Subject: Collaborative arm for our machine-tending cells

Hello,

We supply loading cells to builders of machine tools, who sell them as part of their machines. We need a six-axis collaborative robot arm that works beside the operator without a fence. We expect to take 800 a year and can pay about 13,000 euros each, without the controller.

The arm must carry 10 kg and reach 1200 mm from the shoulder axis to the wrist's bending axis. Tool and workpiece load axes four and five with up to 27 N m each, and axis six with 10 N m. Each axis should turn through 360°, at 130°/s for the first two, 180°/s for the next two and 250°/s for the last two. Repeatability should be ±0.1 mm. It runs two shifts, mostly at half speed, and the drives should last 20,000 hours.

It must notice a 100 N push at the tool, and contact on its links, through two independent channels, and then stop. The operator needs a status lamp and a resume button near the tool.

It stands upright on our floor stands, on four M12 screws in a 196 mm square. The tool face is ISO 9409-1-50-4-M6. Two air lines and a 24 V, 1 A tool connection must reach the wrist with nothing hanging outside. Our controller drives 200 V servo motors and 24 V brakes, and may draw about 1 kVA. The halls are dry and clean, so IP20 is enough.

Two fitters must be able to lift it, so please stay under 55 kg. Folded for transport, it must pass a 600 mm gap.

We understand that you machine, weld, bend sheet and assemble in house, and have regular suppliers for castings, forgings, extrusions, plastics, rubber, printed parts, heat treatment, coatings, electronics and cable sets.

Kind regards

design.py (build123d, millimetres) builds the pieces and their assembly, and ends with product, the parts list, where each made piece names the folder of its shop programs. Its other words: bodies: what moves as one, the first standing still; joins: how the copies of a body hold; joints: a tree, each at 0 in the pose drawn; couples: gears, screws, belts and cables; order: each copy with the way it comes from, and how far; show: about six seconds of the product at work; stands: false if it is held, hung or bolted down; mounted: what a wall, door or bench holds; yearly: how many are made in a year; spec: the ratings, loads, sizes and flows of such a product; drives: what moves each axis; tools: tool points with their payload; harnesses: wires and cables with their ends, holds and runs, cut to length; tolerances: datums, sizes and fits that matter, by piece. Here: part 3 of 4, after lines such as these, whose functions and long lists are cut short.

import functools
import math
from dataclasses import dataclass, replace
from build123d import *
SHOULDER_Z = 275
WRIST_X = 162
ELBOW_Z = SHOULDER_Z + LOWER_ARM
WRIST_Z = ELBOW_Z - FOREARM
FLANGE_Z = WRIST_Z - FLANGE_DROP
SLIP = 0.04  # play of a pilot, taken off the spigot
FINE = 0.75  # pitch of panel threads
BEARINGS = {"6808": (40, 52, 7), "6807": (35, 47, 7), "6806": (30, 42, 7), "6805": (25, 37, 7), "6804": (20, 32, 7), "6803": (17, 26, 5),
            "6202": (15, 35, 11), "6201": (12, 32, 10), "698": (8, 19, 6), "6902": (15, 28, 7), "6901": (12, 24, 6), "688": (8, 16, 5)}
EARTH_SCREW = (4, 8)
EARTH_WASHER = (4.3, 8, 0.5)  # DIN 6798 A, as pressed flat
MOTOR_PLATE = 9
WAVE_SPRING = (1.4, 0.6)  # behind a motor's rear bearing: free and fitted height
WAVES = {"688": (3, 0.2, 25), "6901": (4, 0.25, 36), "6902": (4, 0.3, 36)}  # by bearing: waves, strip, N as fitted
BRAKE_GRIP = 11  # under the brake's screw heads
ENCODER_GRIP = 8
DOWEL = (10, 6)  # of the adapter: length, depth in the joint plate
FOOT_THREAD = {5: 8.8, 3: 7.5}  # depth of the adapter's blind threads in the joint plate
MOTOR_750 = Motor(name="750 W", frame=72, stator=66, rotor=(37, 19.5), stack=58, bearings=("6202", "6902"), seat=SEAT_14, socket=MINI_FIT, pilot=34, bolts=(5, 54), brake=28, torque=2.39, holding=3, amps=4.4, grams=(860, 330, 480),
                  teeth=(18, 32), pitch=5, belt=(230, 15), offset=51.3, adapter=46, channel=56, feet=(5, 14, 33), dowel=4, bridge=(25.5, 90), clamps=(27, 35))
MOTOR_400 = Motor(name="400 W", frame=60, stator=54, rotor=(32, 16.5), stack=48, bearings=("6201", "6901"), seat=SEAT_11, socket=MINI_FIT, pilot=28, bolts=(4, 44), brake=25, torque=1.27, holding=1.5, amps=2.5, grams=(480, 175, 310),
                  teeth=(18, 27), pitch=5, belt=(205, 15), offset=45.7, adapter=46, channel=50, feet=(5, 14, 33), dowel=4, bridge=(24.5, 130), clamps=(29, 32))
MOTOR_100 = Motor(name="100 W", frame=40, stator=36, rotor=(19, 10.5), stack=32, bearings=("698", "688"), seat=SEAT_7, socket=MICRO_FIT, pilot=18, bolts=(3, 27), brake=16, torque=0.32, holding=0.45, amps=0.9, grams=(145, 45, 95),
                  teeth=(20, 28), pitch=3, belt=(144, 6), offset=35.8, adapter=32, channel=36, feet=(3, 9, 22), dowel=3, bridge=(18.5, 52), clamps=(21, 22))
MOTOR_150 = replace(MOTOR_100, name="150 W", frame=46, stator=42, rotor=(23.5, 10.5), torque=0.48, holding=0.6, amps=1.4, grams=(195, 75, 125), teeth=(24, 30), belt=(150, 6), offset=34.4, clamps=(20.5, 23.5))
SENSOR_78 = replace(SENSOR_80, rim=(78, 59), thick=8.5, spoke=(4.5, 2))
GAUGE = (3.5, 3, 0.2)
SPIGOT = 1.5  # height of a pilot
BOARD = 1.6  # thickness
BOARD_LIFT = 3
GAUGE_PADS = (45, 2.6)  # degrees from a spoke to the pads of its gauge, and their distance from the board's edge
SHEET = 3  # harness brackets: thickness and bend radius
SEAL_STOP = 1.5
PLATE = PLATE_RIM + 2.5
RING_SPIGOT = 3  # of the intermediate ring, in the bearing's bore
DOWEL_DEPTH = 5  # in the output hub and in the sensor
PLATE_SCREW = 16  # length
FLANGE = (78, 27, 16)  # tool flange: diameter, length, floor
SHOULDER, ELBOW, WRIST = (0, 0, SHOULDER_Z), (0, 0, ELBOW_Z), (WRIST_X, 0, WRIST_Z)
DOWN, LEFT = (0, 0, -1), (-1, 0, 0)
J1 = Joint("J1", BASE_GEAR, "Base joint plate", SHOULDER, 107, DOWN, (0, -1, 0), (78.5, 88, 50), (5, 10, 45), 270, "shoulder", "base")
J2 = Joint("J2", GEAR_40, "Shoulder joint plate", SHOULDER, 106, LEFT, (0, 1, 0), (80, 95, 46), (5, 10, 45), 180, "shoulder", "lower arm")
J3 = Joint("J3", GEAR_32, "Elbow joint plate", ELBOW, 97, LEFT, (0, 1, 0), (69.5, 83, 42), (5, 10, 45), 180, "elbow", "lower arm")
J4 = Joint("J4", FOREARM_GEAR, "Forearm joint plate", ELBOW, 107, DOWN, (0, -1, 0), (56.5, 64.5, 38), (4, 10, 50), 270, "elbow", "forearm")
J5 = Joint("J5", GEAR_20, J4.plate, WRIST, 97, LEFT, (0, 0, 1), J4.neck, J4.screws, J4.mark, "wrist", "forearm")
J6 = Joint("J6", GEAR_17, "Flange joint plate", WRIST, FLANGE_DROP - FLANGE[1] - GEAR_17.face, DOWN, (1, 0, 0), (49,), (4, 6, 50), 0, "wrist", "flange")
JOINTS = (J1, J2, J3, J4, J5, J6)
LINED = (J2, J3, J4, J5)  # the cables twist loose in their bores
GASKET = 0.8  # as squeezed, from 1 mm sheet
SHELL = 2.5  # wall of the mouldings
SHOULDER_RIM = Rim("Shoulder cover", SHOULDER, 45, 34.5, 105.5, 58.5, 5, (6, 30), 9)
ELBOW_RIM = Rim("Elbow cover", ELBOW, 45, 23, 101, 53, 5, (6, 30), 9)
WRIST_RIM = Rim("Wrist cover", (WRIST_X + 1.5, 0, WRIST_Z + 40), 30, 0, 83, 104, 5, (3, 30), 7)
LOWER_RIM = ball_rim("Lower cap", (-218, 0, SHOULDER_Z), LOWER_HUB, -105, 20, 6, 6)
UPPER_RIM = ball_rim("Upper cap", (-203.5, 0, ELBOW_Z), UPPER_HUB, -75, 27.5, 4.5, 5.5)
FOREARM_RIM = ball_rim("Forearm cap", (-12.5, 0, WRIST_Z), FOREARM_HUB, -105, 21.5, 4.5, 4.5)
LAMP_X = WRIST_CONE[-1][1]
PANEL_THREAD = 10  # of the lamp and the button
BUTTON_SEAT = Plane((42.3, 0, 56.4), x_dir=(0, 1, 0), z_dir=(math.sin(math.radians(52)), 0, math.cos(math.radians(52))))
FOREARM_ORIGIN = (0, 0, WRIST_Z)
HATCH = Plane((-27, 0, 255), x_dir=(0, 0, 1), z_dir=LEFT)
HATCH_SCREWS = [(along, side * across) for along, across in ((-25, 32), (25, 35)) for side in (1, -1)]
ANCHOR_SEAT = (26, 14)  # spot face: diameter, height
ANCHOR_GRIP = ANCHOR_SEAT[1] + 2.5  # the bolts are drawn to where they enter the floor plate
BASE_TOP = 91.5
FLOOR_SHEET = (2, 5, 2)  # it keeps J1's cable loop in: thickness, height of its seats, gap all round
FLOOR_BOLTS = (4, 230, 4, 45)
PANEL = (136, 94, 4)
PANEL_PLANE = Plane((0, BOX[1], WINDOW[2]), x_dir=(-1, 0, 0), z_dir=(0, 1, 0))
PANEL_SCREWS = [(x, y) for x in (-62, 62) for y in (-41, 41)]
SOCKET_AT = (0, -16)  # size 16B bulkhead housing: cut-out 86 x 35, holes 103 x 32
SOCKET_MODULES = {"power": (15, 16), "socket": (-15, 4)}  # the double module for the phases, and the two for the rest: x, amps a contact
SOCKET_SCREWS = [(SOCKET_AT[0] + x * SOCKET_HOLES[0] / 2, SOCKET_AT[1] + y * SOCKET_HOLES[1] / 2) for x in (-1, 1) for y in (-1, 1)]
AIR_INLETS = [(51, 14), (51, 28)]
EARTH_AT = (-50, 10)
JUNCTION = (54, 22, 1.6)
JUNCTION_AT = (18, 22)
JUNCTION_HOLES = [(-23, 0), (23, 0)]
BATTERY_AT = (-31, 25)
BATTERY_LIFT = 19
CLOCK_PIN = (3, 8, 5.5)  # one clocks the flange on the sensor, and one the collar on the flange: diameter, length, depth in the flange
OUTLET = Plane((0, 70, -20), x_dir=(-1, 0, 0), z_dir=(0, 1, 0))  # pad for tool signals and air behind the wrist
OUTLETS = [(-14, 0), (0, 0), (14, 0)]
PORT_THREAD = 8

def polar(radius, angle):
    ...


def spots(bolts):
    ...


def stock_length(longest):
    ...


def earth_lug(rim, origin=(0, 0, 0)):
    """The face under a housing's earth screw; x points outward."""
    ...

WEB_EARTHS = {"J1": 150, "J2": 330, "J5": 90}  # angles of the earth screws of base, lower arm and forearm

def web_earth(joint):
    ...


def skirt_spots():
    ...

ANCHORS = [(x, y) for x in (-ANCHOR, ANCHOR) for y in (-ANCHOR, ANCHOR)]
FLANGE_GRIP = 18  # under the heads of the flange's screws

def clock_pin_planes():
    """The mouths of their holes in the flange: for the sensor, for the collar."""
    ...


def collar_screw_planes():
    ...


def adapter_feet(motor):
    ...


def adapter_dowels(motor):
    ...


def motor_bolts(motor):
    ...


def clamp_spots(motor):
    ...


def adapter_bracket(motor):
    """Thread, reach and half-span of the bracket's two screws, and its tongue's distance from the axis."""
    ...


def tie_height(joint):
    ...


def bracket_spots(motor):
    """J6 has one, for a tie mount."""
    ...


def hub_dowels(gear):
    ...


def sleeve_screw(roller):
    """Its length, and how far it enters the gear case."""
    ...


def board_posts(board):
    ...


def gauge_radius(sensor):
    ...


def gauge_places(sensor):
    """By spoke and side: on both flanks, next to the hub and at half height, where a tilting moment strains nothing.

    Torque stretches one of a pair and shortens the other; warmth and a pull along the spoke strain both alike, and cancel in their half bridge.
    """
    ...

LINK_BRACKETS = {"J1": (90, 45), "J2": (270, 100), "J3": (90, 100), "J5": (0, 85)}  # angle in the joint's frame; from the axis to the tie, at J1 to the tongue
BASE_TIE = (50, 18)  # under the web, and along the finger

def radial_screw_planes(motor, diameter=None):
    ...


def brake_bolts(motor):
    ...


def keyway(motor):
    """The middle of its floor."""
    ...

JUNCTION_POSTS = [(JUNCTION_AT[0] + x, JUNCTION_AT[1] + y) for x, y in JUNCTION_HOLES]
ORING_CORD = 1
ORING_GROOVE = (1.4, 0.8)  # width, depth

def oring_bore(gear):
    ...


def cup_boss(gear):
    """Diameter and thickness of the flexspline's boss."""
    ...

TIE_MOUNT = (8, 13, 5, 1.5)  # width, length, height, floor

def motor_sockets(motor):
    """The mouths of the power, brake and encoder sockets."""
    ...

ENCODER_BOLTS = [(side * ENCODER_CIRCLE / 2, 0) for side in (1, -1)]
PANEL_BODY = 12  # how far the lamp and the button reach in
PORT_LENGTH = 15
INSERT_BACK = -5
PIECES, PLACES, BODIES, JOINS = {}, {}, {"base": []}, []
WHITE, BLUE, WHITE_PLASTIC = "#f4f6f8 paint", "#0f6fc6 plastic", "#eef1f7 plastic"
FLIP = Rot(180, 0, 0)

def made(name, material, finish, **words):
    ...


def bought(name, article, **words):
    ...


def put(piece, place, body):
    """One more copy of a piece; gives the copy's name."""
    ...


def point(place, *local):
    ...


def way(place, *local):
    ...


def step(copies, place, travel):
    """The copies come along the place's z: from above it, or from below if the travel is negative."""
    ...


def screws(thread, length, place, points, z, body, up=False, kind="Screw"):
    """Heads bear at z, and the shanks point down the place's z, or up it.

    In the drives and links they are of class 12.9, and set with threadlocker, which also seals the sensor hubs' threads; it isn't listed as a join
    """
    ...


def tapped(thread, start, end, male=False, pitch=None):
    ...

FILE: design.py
def dowel_pins(diameter, length, place, points, z, body):
    return [put(bought(f"Dowel {diameter}x{length:g}", f"ISO2338 {diameter}x{length:g}"), place * Pos(*p, z), body) for p in points]


def earth_point(body, place):
    """Toothed washer and screw for an earth ring on a bright face, whose wire leaves along the place's x; gives the steps."""
    washer = put(bought("Earth washer", "toothed lock washer DIN 6798 A 4.3", material="spring steel", finish="zinc steel"), place, "base" if body == "panel" else body)
    EARTHS[body] = washer, place * Pos(0, 0, EARTH_WASHER[2])
    return [step(washer, place, 70), step(screws(*EARTH_SCREW, place, [(0, 0)], EARTH_WASHER[2], "base" if body == "panel" else body, kind="Button screw"), place, 70)]


def lip_seal(sizes, place, seat, body):
    seal = put(bought("Lip seal {}x{}".format(*sizes), "rotary shaft seal {} x {} x {} NBR".format(*sizes), material="rubber NBR", finish="black rubber"), place, body)
    JOINS.append([seal, seat, "press"])
    return seal


def group(name, first, *steps):
    return {"group": name, "steps": [{"put": [first]}, *steps]}


def ball_bearing(number, place, seat_body, shaft, shaft_body):
    """It is pressed onto its shaft by the inner ring; the outer ring slides in its seat."""
    outer = put(bought(f"Bearing {number} outer ring", f"BEARING {number}"), place, seat_body)
    inner = put(bought(f"Bearing {number} inner ring", f"BEARING {number}"), place, shaft_body)
    JOINS.append([inner, shaft, "press"])
    return [outer, inner]


def motor_place(joint):
    return joint.plane().location * Pos(joint.gear.motor.offset, 0, -PLATE - joint.gear.motor.lift)


def fit_motor(joint):
    """A servo motor with its brake and encoder; gives its copies and its steps."""
    motor, at, fixed, turning = joint.gear.motor, motor_place(joint), joint.housing, f"{joint.name} rotor"
    size, back = motor.name, motor.shield_end - motor.brake
    kit = f"frameless AC servo motor {size} 200 V {motor.amps} A {motor.torque} N m 6000 rpm, {motor.stator} x {motor.stack}"
    brake_kit = f"spring-closed holding brake 24 V {motor.holding} N m, {motor.frame - 2} x {motor.brake}"
    encoder_kit = "absolute multiturn kit encoder 20 bit, 5 V, RS-485, 35 x 12"
    frame = put(made(f"Motor frame {size}", "aluminium 6061-T6", "black anodised aluminium"), at, fixed)
    shield = put(made(f"End shield {size}", "aluminium 6061-T6", "aluminium"), at, fixed)
    shaft = put(made(f"Motor shaft {MOTOR_100.name if motor is MOTOR_150 else size}", "steel C45", "steel"), at, turning)
    stator = put(bought(f"Stator {size}", kit, grams=motor.grams[0], finish="copper"), at, fixed)
    rotor = put(bought(f"Rotor {size}", kit, grams=motor.grams[1], finish="steel"), at, turning)
    brake = put(bought(f"Brake {size}", brake_kit, grams=round(0.92 * motor.grams[2]), finish="zinc steel", threads=[tapped(2.5, (*p, back), (*p, back + 6)) for p in ENCODER_BOLTS]), at, fixed)
    disc = put(bought(f"Brake disc {size}", brake_kit, grams=round(0.08 * motor.grams[2]), finish="blackened steel"), at, turning)
    encoder = put(bought("Encoder", encoder_kit, grams=22, finish="black plastic"), at * Pos(0, 0, back), fixed)
    code = put(bought("Encoder disc", encoder_kit, grams=3, finish="steel"), at * Pos(0, 0, back), turning)
    front, rear = (ball_bearing(number, at * Pos(0, 0, z), fixed, shaft, turning) for number, z in zip(motor.bearings, (-motor.wall, motor.frame_end)))
    waves, strip, force = WAVES[motor.bearings[1]]
    washer = f"wave spring washer for bearing {motor.bearings[1]}, {waves} waves, strip {strip}, free height {WAVE_SPRING[0]}, {force} N at {WAVE_SPRING[1]}"
    spring = put(bought(f"Wave spring {motor.bearings[1]}", washer, material="spring steel", finish="blackened steel", flexible=True), at * Pos(0, 0, motor.frame_end - WAVE_SPRING[1]), fixed)
    slot = at * keyway(motor).location
    key = put(bought("Key {0}x{1}".format(*motor.seat.key), "parallel key DIN 6885 A {0} x {0} x {1}".format(*motor.seat.key), material="steel C45", finish="steel"), slot, turning)
    JOINS.extend([[stator, frame, "glue"], [rotor, shaft, "glue"], [code, shaft, "glue"]])
    steps = [{"put": [frame]}, step(stator, at, -90),
             group(f"{joint.name} rotor", shaft, step(rotor, at, 110), step(front, at, 45), step(rear, at, -55), step(key, slot, 25)), step(f"@{joint.name} rotor", at, -130),
             group(f"{joint.name} shield", shield, step(spring, at, 20)), step(f"@{joint.name} shield", at, -70),
             *[step(screws(2.5, 6, at * plane.location, [(0, 0)], 0, fixed, kind="Button screw"), at * plane.location, 15) for plane in radial_screw_planes(motor)],
             step([brake, disc], at, -60), step(screws(2.5, 16, at, brake_bolts(motor), motor.shield_end - BRAKE_GRIP, fixed, up=True), at, -50),
             step([encoder, code], at, -30), step(screws(2.5, 12, at, ENCODER_BOLTS, back - ENCODER_GRIP, fixed, up=True), at, -30)]
    return {"stator": stator, "rotor": rotor, "brake": brake, "encoder": encoder}, steps


def gear_place(joint):
    """J5's gear is turned so that the sensor's plugs lie beside the harness's way."""
    return joint.plane().location * Rot(0, 0, 90 if joint is J5 else 0)


def gear_part(joint, piece, body):
    gear, parts = joint.gear, ("Circular spline", "Flexspline", "Wave generator")
    article = f"strain wave reducer, component set size {gear.name}, {gear.ratio}:1, high-torque cup type, hollow"
    return put(bought(f"{piece} {gear.name}", article, grams=gear.grams[parts.index(piece)], finish="steel"), joint.plane().location if piece == "Wave generator" else gear_place(joint), body)


def fit_sensor(joint):
    """The torque sensor with its gauges and board, as a group."""
    gear, sensor, at, body = joint.gear, joint.gear.sensor, gear_place(joint), joint.output
    place, posts = at * Pos(0, 0, gear.face - sensor.thick), board_posts(sensor.board)
    wheel = put(made(f"Torque sensor {sensor.rim[0]}", "alloy steel 42CrMo4", "steel"), place, body)
    gauge = bought("Strain gauge", "foil strain gauge, one grid of 1000 ohm, matched to steel, 3.5 x 3, with leads", grams=0.01, finish="#c8801e plastic")
    gauges = {where: (put(gauge, place * flank, body), place * flank) for where, flank in gauge_places(sensor).items()}
    board = put(made(f"Sensor board {sensor.board.outside}", "FR4", "green"), at * Pos(0, 0, gear.face + BOARD_LIFT), body)
    JOINS.extend([copy, wheel, "glue"] for copy, _ in gauges.values())
    DRIVES[joint.name].update(board=board, gauges=gauges)
    return group(f"{joint.name} sensor", wheel, *[{"put": [copy], "path": [way(flank, 0, 0, 0.5), way(at, 0, 0, 20)]} for copy, flank in gauges.values()],
                 step([put(SPACER, at * Pos(*p, gear.face), body) for p in posts], at, 10), step(board, at, 15), step(screws(2.5, 10, at, posts, gear.face + BOARD_LIFT + BOARD, body), at, 20))


def fit_output(joint):
    """The steps that stack the gear case with its bearing, the flexspline and the circular spline on the sensor."""
    gear, roller, name, at, fixed, output = joint.gear, joint.gear.roller, joint.name, gear_place(joint), joint.housing, joint.output
    lift = lambda z: at * Pos(0, 0, z)
    article = f"crossed roller bearing RB {roller.name} UU, {roller.bore} x {roller.outside} x {roller.width}, static rating {roller.static} kN"
    bearing = [put(bought(f"Crossed roller {side} ring {roller.name}", article, grams=round(share * roller.grams), finish="steel"), lift(gear.length - roller.width), body)
               for side, share, body in (("outer", 0.6, fixed), ("inner", 0.4, output))]
    case = put(made(f"Gear case {name}", "aluminium 6061-T6", "aluminium"), at, fixed)
    hub = put(made(f"Output hub {name}", "aluminium 7075-T6", "aluminium"), at, output)
    tube = put(made(f"Guide tube {gear.name}", "steel C45", "steel"), at, output)
    sleeve = put(made(f"Fixed sleeve {roller.name}", "aluminium 6061-T6", "aluminium"), lift(gear.length), fixed)
    ring = put(made(f"Intermediate ring {name}", "steel C45", "steel"), lift(gear.length), output)
    pins = dowel_pins(gear.motor.dowel, roller.ring + RING_SPIGOT + 2 * DOWEL_DEPTH, at, hub_dowels(gear), gear.length - RING_SPIGOT - DOWEL_DEPTH, output)
    oring = bought(f"Reducer O-ring {gear.name}", f"ORING {oring_bore(gear)}x{ORING_CORD}", material="rubber NBR")
    orings = [put(oring, lift(z + ORING_GROOVE[1] / 2), fixed) for z in (gear.spline_end, -SPIGOT)]
    cup, floor = gear_part(joint, "Flexspline", output), gear.cup[1] - cup_boss(gear)[1]
    JOINS.extend([copy, hub, "press"] for copy in (tube, *pins))
    DRIVES[name]["cup"] = cup
    liners = [put(made(f"Bore liner {name}", "PTFE", "white plastic", set=True), at, output)] if joint in LINED else []
    JOINS.extend([liner, tube, "stake"] for liner in liners)
    return [group(f"{name} case", hub, step(pins, at, 25), step(tube, at, -20), step(bearing, at, 40), step(case, at, -130),
                  group(f"{name} sleeve", sleeve, step(lip_seal(roller.seal, lift(gear.length + SEAL_STOP), sleeve, fixed), at, 20)), step(f"@{name} sleeve", at, 25),
                  step(screws(roller.bolts[0], sleeve_screw(roller)[0], at, spots(roller.bolts), gear.length + roller.sleeve - roller.bolts[0], fixed), at, 30), step(ring, at, 30)),
            step(f"@{name} case", at, -80), step(cup, at, -100), step(screws(gear.hub_bolts[0], stock_length(gear.face - floor), at, spots(gear.hub_bolts), floor, output, up=True), at, -140),
            *[step(liner, at, -140) for liner in liners], step(orings[0], at, -70), step(gear_part(joint, "Circular spline", fixed), at, -70), step(orings[1], at, -50)]


def fit_input(joint):
    """The joint plate with the input shaft, as a group. All that is pressed onto the shaft goes on here, while both its ends are free:
    the wave generator and its circlip first, and then, with the shaft's front end on the press table, the front bearing, the pulley and the rear bearing.
    """
    gear, motor, name, at, fixed, fast = joint.gear, joint.gear.motor, joint.name, joint.plane().location, joint.housing, f"{joint.name} input"
    plate = put(made(joint.plate, "aluminium 6061-T6", "aluminium" if joint.hidden else WHITE), at, fixed)
    shaft, cam = put(made(f"Input shaft {gear.name}", "steel C45", "steel"), at, fast), gear_part(joint, "Wave generator", fast)
    clip = put(bought(f"Circlip {gear.cam_bore}", f"circlip DIN 471 {gear.cam_bore} x {gear.circlip.thick}", material="spring steel", finish="blackened steel", flexible=True), at * Pos(0, 0, gear.cam_end), fast)
    wheel = put(bought(f"Input pulley {gear.name}", f"timing pulley {motor.pitch}MGT, {motor.teeth[1]} teeth, one flange, D-bore {gear.pulley_bore}", material="steel C45", finish="steel"), at, fast)
    front, rear = (ball_bearing(number, at * Pos(0, 0, -PLATE - back), fixed, shaft, fast) for number, back in zip(gear.bearings, (0, motor.belt_room + BEARINGS[gear.bearings[1]][2])))
    dowels = dowel_pins(motor.dowel, DOWEL[0], at, adapter_dowels(motor), DOWEL[1] - DOWEL[0] - PLATE, fixed)
    JOINS.extend([[cam, shaft, "press"], [wheel, shaft, "press"], *[[dowel, plate, "press"] for dowel in dowels]])
    DRIVES[name].update(cam=cam, wheel=wheel)
    return group(f"{name} input", plate, step(dowels, at, -20), step(lip_seal(gear.seals[1], at * FLIP, plate, fixed), at, 15),
                 group(f"{name} shaft", shaft, step(cam, at, 25), step(clip, at, 15), step(lip_seal(gear.seals[0], at * Pos(0, 0, gear.shaft_end) * FLIP, shaft, fast), at, 15)), step(f"@{name} shaft", at, 50),
                 step(front, at, -45), step(wheel, at, -45), step(rear, at, -25))


def fit_motor_pulley(joint):
    motor, at, body = joint.gear.motor, motor_place(joint), f"{joint.name} rotor"
    article = f"timing pulley {motor.pitch}MGT, {motor.teeth[0]} teeth, one flange, hub, bore {motor.shaft_end} H7 with keyway"
    pulley = DRIVES[joint.name]["pulley"] = put(bought(f"Motor pulley {motor.name}", article, material="steel C45", finish="steel"), at, body)
    washer = bought(f"Pulley washer M{motor.seat.screw[0]}", "hardened washer {} x {} x {}".format(*motor.seat.washer), material="steel C45", finish="blackened steel")
    return [step(pulley, at, 35), step(put(washer, at * Pos(0, 0, motor.washer_z), body), at, 20), step(screws(*motor.seat.screw, at, [(0, 0)], motor.washer_z + motor.seat.washer[2], body), at, 30)]


def fit_belt_drive(joint):
    """The steps behind the joint plate: the gear's screws, belt, adapter and motor."""
    gear, motor, name, at, fixed = joint.gear, joint.gear.motor, joint.name, joint.plane().location, joint.housing
    lift, behind = lambda z: at * Pos(0, 0, z), lambda copies: step(copies, at, -240)
    copies, motor_steps = fit_motor(joint)
    seat, bolt, foot = motor_place(joint), motor.bolts[0], motor.feet[0]
    belt = put(bought(f"Belt {motor.belt[0]}", f"timing belt GT3 {motor.belt[0]}-{motor.pitch}MGT-{motor.belt[1]}", material="rubber CR", finish="black rubber"), lift(-PLATE - 2), fixed)
    DRIVES[name].update(copies, belt=belt)
    motor_steps += [step(put(made(f"Motor plate {motor.name}", "aluminium 6061-T6", "aluminium"), seat, fixed), at, 35), step(screws(bolt, 12, seat, motor_bolts(motor), MOTOR_PLATE - bolt, fixed), at, 45),
                    *fit_motor_pulley(joint)]
    steps = [behind(screws(gear.bolts[0], gear.bolt_length, at, spots(gear.bolts), gear.bolts[0] - PLATE, fixed, up=True)), behind(belt),
             behind(put(made(f"Motor adapter {gear.name}", "aluminium 6061-T6", "aluminium"), lift(-PLATE), fixed)),
             behind(screws(foot, stock_length(motor.adapter_height + FOOT_THREAD[foot]), at, adapter_feet(motor), gear.back, fixed, up=True))]
    thread = adapter_bracket(motor)[0]
    if joint is J6:
        mount = put(bought("Tie mount", "screw-on cable tie mount 13 x 8, M3", material="PA6", finish="black plastic"), at * Pos(*bracket_spots(motor)[0], gear.back) * FLIP, fixed)
        steps += [behind(mount), behind(screws(thread, 8, at, bracket_spots(motor), gear.back - TIE_MOUNT[3], fixed, up=True, kind="Button screw"))]
    else:
        DRIVES[name]["inner bracket"] = put(made("Wrist bracket" if joint is J5 else f"Adapter bracket M{thread}", "mild steel S235", "zinc steel"), lift(gear.back) * Rot(0, 0, 180) * FLIP, fixed)
        steps += [behind(DRIVES[name]["inner bracket"]), behind(screws(thread, 10, at, bracket_spots(motor), gear.back - SHEET, fixed, up=True))]
    steps += [{"group": f"{name} motor", "steps": motor_steps}, behind(f"@{name} motor")]
    clamp = -PLATE - motor.lift
    if foot == 5:  # these heads would sink into the slots' edges
        clamp -= 1
        steps.append(behind([put(bought("Slot washer", "ISO7089 M5"), at * Pos(*p, clamp), fixed) for p in clamp_spots(motor)]))
    return [*steps, behind(screws(foot, 16, at, clamp_spots(motor), clamp, fixed, up=True))]


def fit_plate(joint, name):
    """Sets the group of that name into the housing, and screws its joint plate down."""
    at, thread, travel = joint.plane().location, joint.screws[0], -260 if joint.hidden else 190
    heads = screws(thread, 20, at, joint.screw_spots, -PLATE, joint.housing, up=True) if joint.hidden else screws(thread, PLATE_SCREW, at, joint.screw_spots, -thread, joint.housing)
    return [step(f"@{name}", at, travel), step(heads, at, travel)]


def fit_drive(joint):
    """A drive is built on the bench, from its sensor up, and goes into the housing whole."""
    name = joint.name
    steps = [fit_sensor(joint), {"put": [f"@{name} sensor"]}, *fit_output(joint), fit_input(joint), step(f"@{name} input", joint.plane().location, -70), *fit_belt_drive(joint)]
    return [{"group": f"{name} drive", "steps": steps}, *fit_plate(joint, f"{name} drive")]


def fit_forearm():
    """The forearm is closed below, so J4's gear is stacked in its mouth, and is screwed to the joint plate through the elbow's opening: a straight driver reaches every screw."""
    at, sensor, thread = J4.plane().location, J4.gear.sensor, J4.gear.sensor.rim_bolts[0]
    forearm = put(made("Forearm", "aluminium A356", WHITE), Pos(FOREARM_ORIGIN), "forearm")
    heads = screws(thread, 20, at, spots(sensor.rim_bolts), J4.gear.face - sensor.thick + thread, "forearm", up=True)
    return [fit_input(J4), *fit_plate(J4, "J4 input"), group("forearm", forearm, fit_sensor(J4), step("@J4 sensor", at, -90), step(heads, at, -90), *fit_output(J4)),
            step("@forearm", at, 60), *fit_belt_drive(J4)]


def fit_housing(name, body, rim, *drives):
    """A housing with its two drives and its earth screw, as a group."""
    return group(body, put(made(name, "aluminium A356", WHITE), Pos(WRIST if rim is WRIST_RIM else rim.centre), body), *drives, *earth_point(body, earth_lug(rim).location * Rot(0, 0, 180)))


def rim_spots(joint):
    """The two under the harness bracket come first."""
    return sorted(spots(joint.gear.sensor.rim_bolts), key=lambda p: math.dist(p, polar(50, LINK_BRACKETS[joint.name][0])))


def fit_link(joint):
    """The screws through a link's web into the sensor's rim, and the link's earth screw."""
    gear, sensor, at = joint.gear, joint.gear.sensor, joint.plane().location
    steps = [step(screws(sensor.rim_bolts[0], stock_length(sensor.web[0] + sensor.thick), at, rim_spots(joint)[2:], gear.web_back, joint.output), at, 110)]
    if joint.name in WEB_EARTHS:
        steps += earth_point(joint.output, at * Pos(*web_earth(joint), gear.web_back) * Rot(0, 0, WEB_EARTHS[joint.name] - 140))
    return steps


def fit_link_bracket(joint):
    """Under the last two screws of the rim. The flat ones come in through the cap's opening, and then slide out from the axis."""
    gear, sensor, at, thread = joint.gear, joint.gear.sensor, joint.plane().location, joint.gear.sensor.rim_bolts[0]
    place = at * Pos(0, 0, gear.web_back) * Rot(0, 0, LINK_BRACKETS[joint.name][0])
    bracket = DRIVES[joint.name]["outer bracket"] = put(made("Base bracket" if joint is J1 else f"Link bracket M{thread}", "mild steel S235", "zinc steel"), place, joint.output)
    path = [way(place, 0, 0, 110)] if joint is J1 else [way(place, 0, 0, 10), way(place, -0.7 * LINK_BRACKETS[joint.name][1], 0, 0), way(place, 0, 0, 60), [0, -200, 0]]
    return [{"put": [bracket], "path": path}, step(screws(thread, stock_length(sensor.web[0] + sensor.thick + SHEET), at, rim_spots(joint)[:2], gear.web_back + SHEET, joint.output), at, 110)]


def fit_cover(rim, body, fittings=lambda at, body: []):
    at = rim.plane().location
    gasket = put(made(f"{rim.name} gasket", "rubber EPDM", "light grey rubber"), at, body)
    cover = put(made(rim.name, "PC-ABS", BLUE), at * Pos(0, 0, GASKET), body)
    extras = fittings(at * Pos(0, 0, GASKET), body)
    way_in = {"path": [way(at, 0, 0, 42 if rim in (SHOULDER_RIM, FOREARM_RIM) else 90), [0, -260, 0]]}
    shell = [{"group": rim.name, "steps": [{"put": [cover]}, *extras]}, {"put": [f"@{rim.name}"], **way_in}] if extras else [{"put": [cover], **way_in}]
    heads = screws(3, 10, at, spots(rim.bolts), GASKET + SHELL, body, kind="Cover screw")
    sides = [([head for head, (_, y) in zip(heads, spots(rim.bolts)) if y * side > 0], side) for side in (-1, 1)]
    return [{"put": [gasket], **way_in}, *shell, *[{"put": group, "path": [way_in["path"][0], [0, side * 200, 0]]} for group, side in sides]]


LAMP_PLACE = Pos(LAMP_X, 0, WRIST_RIM.height)


def wrist_fittings(at, body):
    thread = [tapped(PANEL_THREAD, (0, 0, 0), (0, 0, -PANEL_BODY), True, FINE)]
    lamp = bought("Lamp", "panel LED lamp 24 V 20 mA green, M10 x 0.75", finish="#2fae3a plastic", grams=5, threads=thread)
    button = bought("Resume button", "flat panel push button 24 V 0.1 A, M10 x 0.75", finish="stainless steel", grams=9, threads=thread)
    nut = bought("Panel nut", "panel nut M10 x 0.75", finish="brass", material="brass C360", threads=[tapped(PANEL_THREAD, (0, 0, 0), (0, 0, -2.5), pitch=FINE)])
    steps = []
    for piece, place, grip in ((lamp, at * LAMP_PLACE, SHELL), (button, at * BUTTON_SEAT.location, SHELL + 0.5)):
        steps += [step(put(piece, place, body), place, 30), {"put": [put(nut, place * Pos(0, 0, -grip), body)], "path": [way(place, 0, 0, -20), way(at, 0, 0, -100)]}]
    return steps


def elbow_fittings(at, body):
    plug = bought("Hole plug", "blind grommet for a hole of 16", material="rubber EPDM", finish="black rubber")
    return [step(put(plug, at * Pos(0, 0, ELBOW_RIM.height), body), at, 20)]


PANEL_OUT = PANEL_PLANE.offset(PANEL[2]).location
JUNCTION_PLACE = PANEL_PLANE.location * Pos(*JUNCTION_AT, -BOARD_LIFT) * FLIP
BATTERY_PLACE = PANEL_PLANE.location * Pos(*BATTERY_AT, 0) * FLIP

def fit_panel():
    at = PANEL_PLANE.location
    socket = "heavy-duty bulkhead connector size 16B + PE: a double module of 20 poles, 16 A 500 V, for 0.14 to 4 mm2, and two of 25 poles, 4 A 50 V, for 0.08 to 0.5 mm2"
    panel = put(made("Connector panel", "mild steel S235", "zinc steel"), at, "base")
    housing = put(bought("Base socket", socket, grams=130, finish="grey paint"), PANEL_OUT * Pos(*SOCKET_AT), "base")
    insert = put(bought("Base socket insert", socket, grams=70, finish="grey plastic"), PANEL_OUT * Pos(*SOCKET_AT), "base")
    clip = put(bought("Battery clip", "nylon clip for an AA cell", material="PA6", finish="black plastic"), BATTERY_PLACE, "base")
    cell = put(bought("Battery", "lithium battery pack ER6V 3.6 V 2000 mAh with leads", grams=18, finish="#7a3fa0 plastic"), BATTERY_PLACE, "base")
    JOINS.append([cell, clip, "clamp"])
    steps = [{"put": [panel]}, step([housing, insert], at, 30), step(screws(4, 8, PANEL_OUT, SOCKET_SCREWS, 4, "base"), at, 50),
             step([put(AIR_UNION, PANEL_OUT * Pos(*p), "base") for p in AIR_INLETS], at, 50),
             *earth_point("panel", at * Pos(*EARTH_AT, 0) * FLIP),
             step([put(SPACER, at * Pos(*p, -BOARD_LIFT), "base") for p in JUNCTION_POSTS], at, -20), step(put(made("Junction board", "FR4", "green"), JUNCTION_PLACE, "base"), at, -30),
             step(screws(2.5, 8, JUNCTION_PLACE, JUNCTION_HOLES, JUNCTION[2], "base"), at, -30),
             step(clip, at, -30), step(screws(3, 5, BATTERY_PLACE, [(0, 0)], 2, "base", kind="Button screw"), at, -30), {"put": [cell], "from": way(at, -1, 0, 0), "travel": 70}]
    return [{"group": "panel", "steps": steps}, step("@panel", at, 50), step(screws(4, 10, PANEL_OUT, PANEL_SCREWS, 0, "base", kind="Button screw"), at, 50)]


def fit_cable_bush():
    at = J6.plane().offset(J6.gear.face).location
    bush = put(bought("Cable bush", "slit rubber cable bush for a hole of 10.4, grips 3 to 4", material="rubber NBR", finish="black rubber"), at, "flange")
    JOINS.append([bush, "Torque sensor 78-1", "press"])
    return step(bush, at, 30)


def fit_flange():
    at = Pos(WRIST_X, 0, FLANGE_Z)
    flange, mouths = put(made("Tool flange", "steel C45", "nickel"), at, "flange"), [at * plane.location for plane in clock_pin_planes()]
    pins = [dowel_pins(*CLOCK_PIN[:2], mouth, [(0, 0)], -CLOCK_PIN[2], "flange")[0] for mouth in mouths]
    JOINS.extend([pin, flange, "press"] for pin in pins)
    return [group("flange", flange, *[step(pin, mouth, 15) for pin, mouth in zip(pins, mouths)]), step("@flange", at, -40),
            step(screws(4, 25, at, spots(SENSOR_78.rim_bolts), FLANGE[1] - FLANGE_GRIP, "flange", up=True), at, -45),
            step(put(made("Wrist collar", "aluminium 6061-T6", WHITE), at, "flange"), at, -35),
            *[step(screws(4, 6, at * plane.location, [(0, 0)], 6 - SLIP / 2, "flange", kind="Set screw"), at * plane.location, 25) for plane in collar_screw_planes()]]


def fit_skirt():
    half = made("Skirt half", "PC-ABS", WHITE_PLASTIC)
    at = Pos(0, 0, BASE_TOP)
    from_front = {"path": [[0, 0, 1], [0, -110, 0]]}
    steps = [{"put": [put(half, at, "base")], "turn": {"at": [0, 0, BASE_TOP], "axis": [0, 0, 1], "angle": 180}, **from_front}, {"put": [put(half, at * Rot(0, 0, 180), "base")], **from_front}]
    heads = screws(3, 8, at, skirt_spots(), SHELL, "base", kind="Button screw")
    return steps + [{"put": [head], "path": [[0, 0, 30], [x, y, 0]]} for head, (x, y) in zip(heads, skirt_spots())]


def fit_bottom_cover():
    at = Pos(0, 0, FLOOR_SHEET[1] - FLOOR_SHEET[0])
    return [step(put(made("Bottom cover", "mild steel S235", "zinc steel"), at, "base"), at, -30), step(screws(FLOOR_BOLTS[0], 8, at, spots(FLOOR_BOLTS), 0, "base", up=True, kind="Button screw"), at, -30)]


def fit_hatch():
    at = Pos(FOREARM_ORIGIN) * HATCH.location
    return [step(put(made("Forearm plate", "PC-ABS", WHITE_PLASTIC), at, "forearm"), at, 45), step(screws(3, 8, at, HATCH_SCREWS, SHELL, "forearm", kind="Button screw"), at, 45)]


SPACER = bought("Board spacer", "spacer 4.5 x 2.7 x 3, nickel-plated brass", material="brass C360", finish="nickel")
PORT = [tapped(PORT_THREAD, (0, 0, 0), (0, 0, -PORT_LENGTH), True, FINE)]
AIR_UNION = bought("Air union", "bulkhead push-in union for 3 mm tube, M8 x 0.75", grams=6, finish="nickel", threads=PORT)
TOOL_SOCKET = bought("Tool socket", "panel socket M8, 4 poles, 30 V 3 A", grams=6, finish="nickel", threads=PORT)
OUTLET_PLACE = Pos(WRIST) * OUTLET.location
DRIVES, EARTHS = {joint.name: {} for joint in JOINTS}, {}
ANCHOR_WASHERS = [put(bought("Anchor washer", "ISO7089 M12", finish="blackened steel"), Pos(*p, ANCHOR_SEAT[1]), "base") for p in ANCHORS]
ANCHOR_BOLT = bought("Anchor bolt", "socket head screw M12, class 12.9", finish="blackened steel", threads=[tapped(12, (0, 0, -2), (0, 0, -ANCHOR_GRIP), True)])
ANCHOR_BOLTS = [put(ANCHOR_BOLT, Pos(*p, ANCHOR_GRIP), "base") for p in ANCHORS]
ORDER = [
    {"put": [put(made("Base", "aluminium A356", WHITE), Pos(), "base")]},
    fit_housing("Shoulder housing", "shoulder", SHOULDER_RIM, *fit_drive(J1), *fit_drive(J2)), step("@shoulder", Pos(), 60), *fit_link(J1),
    step(put(made("Lower arm", "aluminium A356", WHITE), Pos(SHOULDER), "lower arm"), J2.plane().location, 120), *fit_link(J2),
    fit_housing("Elbow housing", "elbow", ELBOW_RIM, *fit_forearm(), *fit_drive(J3)), step("@elbow", J3.plane().location, -110), *fit_link(J3),
    fit_housing("Wrist housing", "wrist", WRIST_RIM, *fit_drive(J6), *fit_drive(J5)), step("@wrist", J5.plane().location, -90), *fit_link(J5),
    step([put(piece, OUTLET_PLACE * Pos(*p), "wrist") for piece, p in zip((AIR_UNION, AIR_UNION, TOOL_SOCKET), OUTLETS)], OUTLET_PLACE, 40),
    *fit_panel(), *[each for joint in (J1, J2, J3, J5) for each in fit_link_bracket(joint)], fit_cable_bush(), *fit_flange(), *fit_skirt(), *fit_hatch(), *fit_bottom_cover(),
    *fit_cover(SHOULDER_RIM, "shoulder"), *fit_cover(LOWER_RIM, "lower arm"), *fit_cover(UPPER_RIM, "lower arm"),
    *fit_cover(ELBOW_RIM, "elbow", elbow_fittings), *fit_cover(FOREARM_RIM, "forearm"), *fit_cover(WRIST_RIM, "wrist", wrist_fittings),
    *[{"put": [copy], "path": [[0, 0, 38], [x, y, 0]]} for copies in (ANCHOR_WASHERS, ANCHOR_BOLTS) for copy, (x, y) in zip(copies, ANCHORS)],  # last, as J1 is screwed and wired from below
]


# ---------------------------------------------------------------- the harnesses
# The controller's cabinet holds the supplies, the amplifiers and the stop circuit; all reach the arm through the base socket.
#   200 V, three phases from one amplifier an axis: J2 4.4 A, J1 and J3 2.5 A, J4 and J5 1.4 A, J6 0.9 A; at the peak torques 9.9, 7.5, 3.6 and 2 A
#     through contacts of 16 A and 500 V in the base socket, and from there through Mini-Fit (13 A, 600 V) to J1, J2 and J3, and Micro-Fit (5 A, 600 V) to the rest
#   24 V, 2 A: one switched output a brake (0.3 A, PH plug), opened together with the motors' power by the stop circuit
#   24 V, 1 A, from a supply of its own: tool socket, lamp (20 mA) and resume button, behind earthed screens wherever they lie beside a phase
#   5.25 V, 0.3 A, fused on the junction board: six encoders (50 mA each, GH plug); each has its own screened pair to its amplifier
#   5.25 V, 0.15 A, twice, one from each side of the safety monitor: the torque sensors' two channels, each with its own fuse, screened cable and GH plugs
#   3.6 V from the battery in the base, through a resistor and a diode: keeps the encoders' turn counts
#   earth: from the socket's leading PE contact to the panel, on to a screw in each of the six castings, and from there to each stator
# Base, arm and wrist have a harness each, with plug pairs under the shoulder's and the elbow's cover. Each is finished on the bench, and threaded by its small plugs and rings.
# From J2 to J5 the trunk twists without a cover: wires, thin pairs and hoses lie loose and greased in PTFE liners, and fill under half of them.
ENCODER_SUPPLY = ["+5V_ENC", "GND", "BAT"]
SENSOR_BUS = {n: [f"TS{n}_5V", f"TS{n}_GND", f"TS{n}_A", f"TS{n}_B", f"TS{n}_SCREEN"] for n in (1, 2)}
GAUGE_LEADS = [[f"TS{n}_3V3", f"GAUGE{n}_{side}", f"TS{n}_GND"][::sense] for side, sense in (("P", 1), ("N", -1)) for n in (1, 2)]  # a spoke's two gauges are a half bridge, and opposite spokes a full one
ENCODER_AMPS, SENSOR_AMPS, BRAKE_AMPS = 0.05, 0.02, 0.3
MOTOR_WIRE = {MOTOR_750: 20, MOTOR_400: 22, MOTOR_150: 26, MOTOR_100: 26}  # AWG
PAIR, QUAD, TOOL_QUAD, THIN_PAIR = (("1x2xAWG28", 2.3), ("2x2xAWG28", 2.6), ("4xAWG26", 2.9), ("1x2xAWG30", 1.7))  # cores and diameter of the screened cables
THIN_AMPS = 0.5  # a larger current is shared between pairs
LENGTHS = {  # free length of the run that leads to each hold or end
    "Battery": {"cell": 45},
    "Base": {"power": 80, "socket": 90, "supply": 75, "encoders": 85, "panel_earth": 115, "base_earth": 65, "air_in_1": 80, "air_in_2": 90, "J1_sensor_1": 140, "J1_sensor_2": 90,
             "J1_outer": 70, "J1_inner": 430, "J1_stator": 105, "J1_brake": 110, "J1_encoder": 120, "J2_stator": 140, "J2_brake": 135, "J2_encoder": 130, "shoulder_earth": 100,
             "outlet": 65, "Arm_air_1": 85, "Arm_elbow": 65, "Arm_feedback": 70, "Arm_service": 70, "Arm_power": 65, "Arm_air_2": 80},
    "Arm": {"Arm_air_1": 85, "Arm_elbow": 65, "Arm_feedback": 70, "Arm_service": 70, "Arm_power": 65, "Arm_air_2": 80, "inlet": 65, "J2_outer": 310, "J3_outer": 515,
            "J2_foot": 95, "J2_sensor_1": 110, "J2_sensor_2": 125, "lower arm_earth": 70, "J3_inner": 300, "J3_stator": 105, "J3_brake": 115, "J3_encoder": 120,
            "J4_stator": 125, "J4_brake": 105, "J4_encoder": 100, "elbow_earth": 115, "outlet": 85, "Wrist_air_1": 75, "Wrist_power": 60, "Wrist_feedback": 60,
            "Wrist_service": 60, "Wrist_air_2": 70, "J3_sensor_1": 130, "J3_sensor_2": 130},
    "Wrist": {"Wrist_air_1": 75, "Wrist_power": 60, "Wrist_feedback": 60, "Wrist_service": 60, "Wrist_air_2": 75, "inlet": 105, "J5_outer": 385, "J5_inner": 275,
              "wall": 195, "J4_sensor_1": 120, "J4_sensor_2": 120, "J5_sensor_1": 145, "J5_sensor_2": 145, "forearm_earth": 90, "J5_stator": 95, "J5_brake": 75, "J5_encoder": 75,
              "J6_stator": 85, "J6_brake": 95, "J6_encoder": 110, "wrist_earth": 145, "air_out_1": 75, "air_out_2": 70, "Tool_service": 80, "Cover_service": 85,
              "Flange_feedback": 70, "Flange_service": 70},
    "Flange": {"Flange_feedback": 70, "Flange_service": 70, "J6_outer": 240, "J6_sensor_1": 40, "J6_sensor_2": 40},
    "Tool": {"tool": 80},
    "Cover": {"lamp": 150, "button": 150},
}
GAUGE_WIRE = {"J1": (45, 60), "J2": (40, 60), "J3": (37, 55), "J4": (33, 50), "J5": (31, 45), "J6": (31, 45)}  # from the near and the far flank
POLES = {"tool": ["TOOL_24V", "TOOL_IN", "TOOL_0V", "TOOL_OUT"]}  # M8, IEC 61076-2-104


class Harness:
    def __init__(self, name, after, parent=None):
        self.name, self.after, self.parent = name, after, parent
        self.ends, self.holds, self.runs, self.wires, self.cables = {}, {}, [], [], {}

    def end(self, name, copy, by, place, **words):
        """The wires leave along the place's z."""
        self.ends[name] = {**({"on": copy} if copy else {}), "by": by, "at": point(place, 0, 0, 0), "out": way(place, 0, 0, 1), "row": way(place, 1, 0, 0), **words}

    def ring(self, body):
        washer, place = EARTHS[body]
        self.ends[f"{body}_earth"] = {"on": washer, "by": "ring M4", "at": point(place, 0, 0, 0), "out": way(place, 1, 0, 0), "row": way(place, 0, 0, 1)}

    def plug_pair(self, name, body, by, place, **words):
        """Between this harness, whose wires leave along the place's z, and the one that feeds it."""
        name = f"{self.name}_{name}"
        self.end(name, None, by, place, body=body, mates=f"{self.parent.name}.{name}", **words)
        self.parent.end(name, None, by, place * FLIP, body=body, mates=f"{self.name}.{name}", **words)
        return name

    def tie(self, name, bracket, at, along):
        self.holds[name] = {"tie": bracket, "at": list(at), "along": list(along)}

    def breakout(self, name, at, along):
        self.holds[name] = {"at": list(at), "along": list(along)}

    def run(self, start, points, end, **words):
        self.runs.append({"via": [start, LENGTHS.get(self.name, {}).get(end, 0), *map(list, points), end], **words})

    def listed(self):
        return {"name": self.name, "after": self.after, "ends": self.ends, "holds": self.holds, "runs": self.runs, "wires": self.wires, "cables": list(self.cables.values())}


BASE_WIRES = Harness("Base", "Link bracket M4-1")
ARM_WIRES = Harness("Arm", BASE_WIRES.after, BASE_WIRES)
WRIST_WIRES = Harness("Wrist", BASE_WIRES.after, ARM_WIRES)
FLANGE_WIRES = Harness("Flange", "@J6 drive", WRIST_WIRES)
TOOL_WIRES, COVER_WIRES = (Harness(name, BASE_WIRES.after, WRIST_WIRES) for name in ("Tool", "Cover"))
BATTERY_WIRES = Harness("Battery", "Battery-1")
HARNESSES = [BATTERY_WIRES, BASE_WIRES, ARM_WIRES, WRIST_WIRES, FLANGE_WIRES, TOOL_WIRES, COVER_WIRES]


def pole(end, net):
    """Nets take an end's poles in turn. Two wires that share a pole are spliced just behind it"""
    if (end, net) == ("power", "PE"):
        return "PE"  # the frame's leading earth contact
    nets = POLES.setdefault(end, [])
    nets += [net] * (net not in nets)
    return str(nets.index(net) + 1)


def legs(ends, plug):
    """The stretches from end to end, parted at each plug pair of that name: harness, from, to."""
    for start, end in zip(ends, ends[1:]):
        harness = next(each for each in HARNESSES if end in each.ends)
        while start not in harness.ends:
            yield harness, f"{harness.name}_{plug}", end
            harness, end = harness.parent, f"{harness.name}_{plug}"
        yield harness, start, end


def wire(net, ends, plug, gauge, colour, amps=0.02):
    for harness, start, end in legs(ends, plug):
        harness.wires.append([net, f"{start}.{pole(start, net)}", f"{end}.{pole(end, net)}", f"AWG{gauge} {colour} 600 V PTFE flex", round(amps, 3)])


def thin_pairs(cores):
    for pair in zip(cores[::2], cores[1::2]):
        count = math.ceil(max(amps for *_, amps in pair) / THIN_AMPS)
        yield from [[(net, colour, amps / count) for net, colour, amps in pair]] * count


def cable(size, cores, screen, ends, plug):
    """Cores: net, colour, amps. In the short leads beyond the wrist's plugs, cores and drain wire go on singly.

    In the arm and the wrist they go as thin pairs; a solder sleeve behind each plug joins their screens, and one drain wire goes on to the pole.
    """
    for harness, start, end in legs(ends, plug):
        (kind, across), jackets = (THIN_PAIR, list(thin_pairs(cores))) if harness in (ARM_WIRES, WRIST_WIRES) else (size, [cores])
        jackets[-1] = [*jackets[-1], (screen, "grey", 0)]
        for k, jacket in enumerate(jackets):
            if harness.parent is WRIST_WIRES:
                for net, colour, amps in jacket:
                    wire(net, [start, end], plug, kind[-2:], colour, amps)
            else:
                harness.cables[cores[0][0], end, k] = {"kind": f"{kind} screened FEP robot cable", "d": across, "from": start, "to": end,
                                                      "cores": [[net, pole(start, net), pole(end, net), colour, amps] for net, colour, amps in jacket]}


def inner_tie(harness, joint):
    harness.tie(f"{joint.name}_inner", DRIVES[joint.name]["inner bracket"], point(joint.plane().location, 0, 0, joint.gear.back - tie_height(joint)), joint.out)


def outer_tie(harness, joint, name="outer", short=0, across=0):
    """On a link's bracket: the trunk lies on the face of its far end, and a branch along its edge."""
    angle, reach = LINK_BRACKETS[joint.name]
    place = joint.plane().offset(joint.gear.web_back + SHEET).location * Rot(0, 0, angle)
    harness.tie(f"{joint.name}_{name}", DRIVES[joint.name]["outer bracket"], point(place, reach - short, across, -SHEET / 2 if across else 6.5), way(place, 1, 0, 0))


def lay_housing(harness, first, second, fans=([(0, -8, -20)], [(-10, -8, -20)], [])):
    """From the tie where the trunk enters a housing to its two motors and its earth screw; fans: where each of the three is led, from the tie."""
    at, tie = first.plane().offset(first.gear.back - tie_height(first)).location, f"{first.name}_inner"
    leads = [[point(at, *p) for p in fan] for fan in fans]
    inner_tie(harness, first)
    for joint, lead in zip((first, second), leads):
        motor = joint.gear.motor
        for part, plug, mouth, clear in zip(("stator", "brake", "encoder"), (motor.socket.plug, "JST PH 2", "JST GH 6"), motor_sockets(motor), (2 * motor.socket.slot, 14, 18)):
            place = motor_place(joint) * mouth.location
            harness.end(f"{joint.name}_{part}", DRIVES[joint.name][part], plug, place, keyed=f"label {joint.name}")
            harness.run(tie, [*lead, point(place, -12, 0, clear)], f"{joint.name}_{part}", cover="twisted")
        harness.ends[f"{joint.name}_stator"]["amps"] = motor.socket.amps
    harness.ring(first.housing)
    harness.run(tie, [*leads[2], point(EARTHS[first.housing][1], 25, 0, 0)], f"{first.housing}_earth")


def lay_sensor(harness, joint, hold, *ways):
    """ways: toward the plug of each channel."""
    for n, points in enumerate(ways, 1):
        harness.ends[f"{joint.name}_sensor_{n}"] = {"board": DRIVES[joint.name]["board"], "ref": f"J{n}", "keyed": f"label TS{n}"}
        harness.run(hold, points, f"{joint.name}_sensor_{n}")


def lay_gauges(joint):
    """Each gauge's leads rise through a window of the sensor, and round the board's edge to its spoke's pads; those of the far flank cross over the spoke first."""
    sensor, harness = joint.gear.sensor, Harness(f"{joint.name} gauges", DRIVES[joint.name]["board"])
    for (k, side), (gauge, flank) in DRIVES[joint.name]["gauges"].items():
        far, spoke = side < 0, gear_place(joint) * Rot(0, 0, 90 * k) * Pos(0, 0, joint.gear.face)
        name, pads, edge = f"gauge_{k + 1}{'ab'[far]}", f"pads_{k + 1}", spoke * Rot(0, 0, GAUGE_PADS[0]) * Pos(sensor.board.outside / 2 + 1.5, 0, 0)
        harness.end(name, gauge, "lead", flank * Pos(0, 0, GAUGE[2]), pitch=1.2)
        harness.ends[pads] = {"board": harness.after, "ref": f"J{k + 3}"}
        over = [point(spoke, gauge_radius(sensor), y * sensor.spoke[0] / 2, 1.2) for y in (-1, 1)] * far
        harness.runs.append({"via": [name, GAUGE_WIRE[joint.name][far], *over, point(edge, 0, -5 + 2 * far, 1.2 * far), point(edge, 0, 2 * far - 1, 8), pads], "cover": "twisted"})
        harness.wires += [[GAUGE_LEADS[k][lead + far], f"{name}.{lead + 1}", f"{pads}.{lead + far + 1}", f"AWG36 {('red', 'white', 'black')[lead + far]} PTFE", 0.002] for lead in (0, 1)]
    HARNESSES.append(harness)


def lay_plugs(harness, body, rim, height, plugs):
    """The plug pairs under a cover, side by side; the harness that feeds them comes up from the cover's low side."""
    at = rim.plane().location
    for name, (by, across) in plugs.items():
        place = at * Pos(0, across, height) * Rot(0, -90, 0)
        end = harness.plug_pair(name, body, by, place)
        harness.parent.run("outlet", [point(place, 0, 0, -22)], end)
        harness.run("inlet", [point(place, 0, 0, 22)], end)


def lay_base():
    """J1 turns the trunk over a loop round the inside of the base."""
    wires = BASE_WIRES
    wires.ends.update({name: {"board": "Junction board-1", "ref": f"J{k}"} for k, name in enumerate(("supply", "encoders"), 1)})
    wires.breakout("panel", (-25, 75, 36), (0.5, 1, 0))
    for name, (x, amps) in SOCKET_MODULES.items():
        wires.end(name, "Base socket-1", "heavy-duty", PANEL_OUT * Pos(*SOCKET_AT, INSERT_BACK) * Pos(x, 0, 0) * FLIP, drawn="Base socket insert-1", amps=amps)
        wires.run("panel", [], name, cover="braid")
    wires.ring("panel")
    wires.ring("base")
    for name in ("supply", "encoders", "panel_earth", "base_earth"):
        wires.run("panel", [], name)
    for k, inlet in enumerate(AIR_INLETS, 1):
        wires.end(f"air_in_{k}", f"Air union-{k + 2}", "fitting", PANEL_OUT * Pos(*inlet, -PORT_LENGTH) * FLIP)
        wires.run("panel", [], f"air_in_{k}")
    lay_sensor(wires, J1, "panel", [(-30, 30, 45), (-25, -15, 48)], [(-28, 45, 40), (-10, 30, 45)])
    wires.tie("J1_outer", DRIVES["J1"]["outer bracket"], (-LINK_BRACKETS["J1"][1] - SHEET - 7.5, BASE_TIE[1], J1.plane().origin.Z - J1.gear.web_back - BASE_TIE[0]), (0, 1, 0))
    wires.run("panel", [], "J1_outer", cover="braid")
    wires.run("J1_outer", [(-52, -35, 20), (-10, -62, 18), (35, -45, 18), (32, -10, 22), (4, 0, 45), (0, 0, 80)], "J1_inner", cover="braid")
    lay_housing(wires, J1, J2)
    wires.breakout("outlet", (50, -2, SHOULDER_Z - 8), (1, 0, 1))
    wires.run("J1_inner", [], "outlet", cover="braid")
    BATTERY_WIRES.end("battery", "Battery-1", "lead", BATTERY_PLACE * Pos(25, 0, BATTERY_LIFT) * Rot(0, 90, 0))
    BATTERY_WIRES.ends["cell"] = {"board": "Junction board-1", "ref": "J3"}
    BATTERY_WIRES.run("battery", [], "cell", cover="twisted")


def lay_arm():
    """J2 and J3 each turn the trunk from the motor side to a tie under the cap. The ties at J3 are closed at half of its travel, with the forearm up."""
    wires = ARM_WIRES
    wires.breakout("inlet", (-8, -2, SHOULDER_Z + 50), (1, 0, 1))
    lay_plugs(wires, "shoulder", SHOULDER_RIM, 35, {"air_1": ("fitting", -38), "elbow": ("Mini-Fit 2x3", -24), "feedback": ("DF11 2x9", -11), "service": ("DF11 2x11", 0), "power": ("Micro-Fit 2x4", 13), "air_2": ("fitting", 25)})
    inner_tie(wires, J2)
    wires.run("J2_inner", [], "inlet", cover="braid")
    outer_tie(wires, J2)
    outer_tie(wires, J2, "foot", 20, 10)
    outer_tie(wires, J3)
    wires.run("J2_inner", [(-218, 0, SHOULDER_Z), (-246, 0, SHOULDER_Z + 26), (-226, 0, SHOULDER_Z + 62)], "J2_outer")
    wires.run("J2_outer", [], "J3_outer", cover="braid")
    wires.run("J2_outer", [(-214, 12, SHOULDER_Z + 128), (-210, 32, SHOULDER_Z + 116)], "J2_foot", cover="braid")
    wires.run("J3_outer", [(-208, 0, ELBOW_Z - 60), (-234, 0, ELBOW_Z - 24), (-205, 0, ELBOW_Z), (-175, 0, ELBOW_Z)], "J3_inner")
    lay_sensor(wires, J2, "J2_foot", *[[(-220, side * 24, SHOULDER_Z + 40), (-230, side * 30, SHOULDER_Z + 16)] for side in (1, -1)])
    lay_sensor(wires, J3, "J3_outer", *[[(-202, side * 22, ELBOW_Z - 55), (-211, side * 30, ELBOW_Z - 18)] for side in (1, -1)])
    wires.ring("lower arm")
    wires.run("J2_foot", [(-214, 26, SHOULDER_Z + 52)], "lower arm_earth")
    lay_housing(wires, J3, J4)
    wires.breakout("outlet", (45, -2, ELBOW_Z - 12), (1, 0, 0.4))
    wires.run("J3_inner", [], "outlet", cover="braid")


def lay_wrist():
    """One tie under the forearm's cap parts the lengths that J4 and J5 turn."""
    wires, housing, cover = WRIST_WIRES, "wrist", WRIST_RIM.plane().offset(GASKET).location
    wires.breakout("inlet", (-12, -2, ELBOW_Z + 45), (0.4, 0, 1))
    lay_plugs(wires, "elbow", ELBOW_RIM, 32, {"air_1": ("fitting", -28), "power": ("Micro-Fit 2x4", -16), "feedback": ("DF11 2x7", -4), "service": ("DF11 2x9", 6), "air_2": ("fitting", 18)})
    inner_tie(wires, J4)
    wires.run("J4_inner", [(0, -8, ELBOW_Z)], "inlet", cover="braid")
    outer_tie(wires, J5)
    wires.run("J4_inner", [(0, 0, WRIST_Z + 320), (-12, 0, WRIST_Z + 200)], "J5_outer")
    wires.run("J5_outer", [(-18, 0, WRIST_Z + 54), (-36, 0, WRIST_Z + 22), (-12, 0, WRIST_Z)], "J5_inner")
    wires.holds["wall"] = {"by": "glue", "on": "Forearm-1", "at": [38, 0, WRIST_Z + 225], "along": [0, 0, 1]}  # a bonded tie mount, across from the hatch
    wires.run("J5_outer", [(-2, -14, WRIST_Z + 68), (12, -22, WRIST_Z + 90), (28, -6, WRIST_Z + 170)], "wall", cover="braid")
    lay_sensor(wires, J4, "wall", *[[(16, side * 26, WRIST_Z + 275)] for side in (-1, 1)])
    lay_sensor(wires, J5, "J5_outer", *[[(-11, side * 11, WRIST_Z + 102), (-16, side * 22, WRIST_Z + 82), (-22, side * 24, WRIST_Z + 17)] for side in (1, -1)])
    wires.ring("forearm")
    wires.run("J5_outer", [(-4, 18, WRIST_Z + 40)], "forearm_earth")
    lay_housing(wires, J5, J6, ([(0, -14, -15)], [(0, 14, -17)], [(2, -16, -17), (30, -50, -2)]))
    for k, outlet in enumerate(OUTLETS[:2], 1):
        wires.end(f"air_out_{k}", f"Air union-{k}", "fitting", OUTLET_PLACE * Pos(*outlet, -PORT_LENGTH) * FLIP)
        wires.run("J5_inner", [(WRIST_X + 4 - outlet[0] / 4, 18, WRIST_Z - 6)], f"air_out_{k}")

    plug = TOOL_WIRES.plug_pair("service", housing, "DF11 2x3", Pos(WRIST_X - 36, 38, WRIST_Z + 3) * Rot(0, -90, 0))
    wires.run("J5_inner", [(WRIST_X + 4, 15, WRIST_Z), (WRIST_X - 8, 36, WRIST_Z + 3)], plug)
    TOOL_WIRES.end("tool", "Tool socket-1", "lead", OUTLET_PLACE * Pos(*OUTLETS[2], -PORT_LENGTH) * FLIP, pitch=1.6)
    TOOL_WIRES.run(plug, [(WRIST_X - 52, 34, WRIST_Z - 5), (WRIST_X - 28, 32, WRIST_Z - 16)], "tool", cover="twisted")

    plug = COVER_WIRES.plug_pair("service", housing, "DF11 2x4", Pos(WRIST_X - 8, 48, WRIST_Z + 48))  # no plug with 24 V fits a sensor's PicoBlade
    wires.run("J5_inner", [(WRIST_X + 3, 22, WRIST_Z + 6)], plug)
    for name, copy, place, height in (("lamp", "Lamp-1", LAMP_PLACE, 62), ("button", "Resume button-1", BUTTON_SEAT.location, 46)):
        COVER_WIRES.end(name, copy, "lead", cover * place * Pos(0, 0, -PANEL_BODY) * FLIP, pitch=4)
        COVER_WIRES.run(plug, [point(cover, -25, 12, height)], name, cover="twisted")

    # J6 turns ten fine wires in a braid, between a tie on its adapter and a bush in the sensor's hub
    lead = FLANGE_WIRES
    lead.tie("J6_inner", "Tie mount-1", point(PLACES["Tie mount"][0], 0, 0, TIE_MOUNT[2] + 1.9), LEFT)
    for n, name, z in ((1, "feedback", WRIST_Z + 4), (2, "service", WRIST_Z - 4)):
        plug = lead.plug_pair(name, housing, "PicoBlade 5", Pos(WRIST_X - 20, -38, z) * Rot(0, -90, 0), keyed=f"label TS{n}")
        wires.run("J5_inner", [(WRIST_X + 8, -19, z)], plug)
        lead.run("J6_inner", [(WRIST_X - 46, -13, WRIST_Z - 16), (WRIST_X - 44, -34, z)], plug, cover="twisted")
    lead.holds["J6_outer"] = {"by": "Cable bush-1", "at": point(J6.plane().location, 0, 0, J6.gear.face - 2), "along": list(DOWN), "after": "Cable bush-1"}
    loop = [(-11, -18, -18), (-12, -44, -21), (6, -52, -21), (17, -34, -18), (6, -9, -12), (0, 0, -26)]
    lead.run("J6_inner", [point(Pos(WRIST), *p) for p in loop], "J6_outer", cover="braid")
    lay_sensor(lead, J6, "J6_outer", *[[(WRIST_X + side * 12, 0, FLANGE_Z + 9.5)] for side in (1, -1)])


def connect_power():
    """The phases take the socket's double module alone."""
    plugs = dict(zip(DRIVES, (None, None, "elbow", "elbow", "power", "power")))
    for joint in JOINTS:
        for phase, colour in zip("UVW", ("red", "white", "blue")):
            wire(f"{joint.name}_{phase}", ["power", f"{joint.name}_stator"], plugs[joint.name], MOTOR_WIRE[joint.gear.motor], colour, joint.gear.motor.amps)
    for name in DRIVES:
        for net, colour in ((f"{name}_BRAKE", "yellow"), (f"{name}_BRAKE_0V", "violet")):
            wire(net, ["socket", f"{name}_brake"], "service", 28, colour, BRAKE_AMPS)
    wire("PE", ["power", *(f"{body}_earth" for body in ("panel", "base", "shoulder", "lower arm", "elbow", "forearm", "wrist"))], "power", 18, "green-yellow", 0)
    for joint in JOINTS:
        wire("PE", [f"{joint.housing}_earth", f"{joint.name}_stator"], None, min(MOTOR_WIRE[joint.gear.motor], 22), "green-yellow", 0)
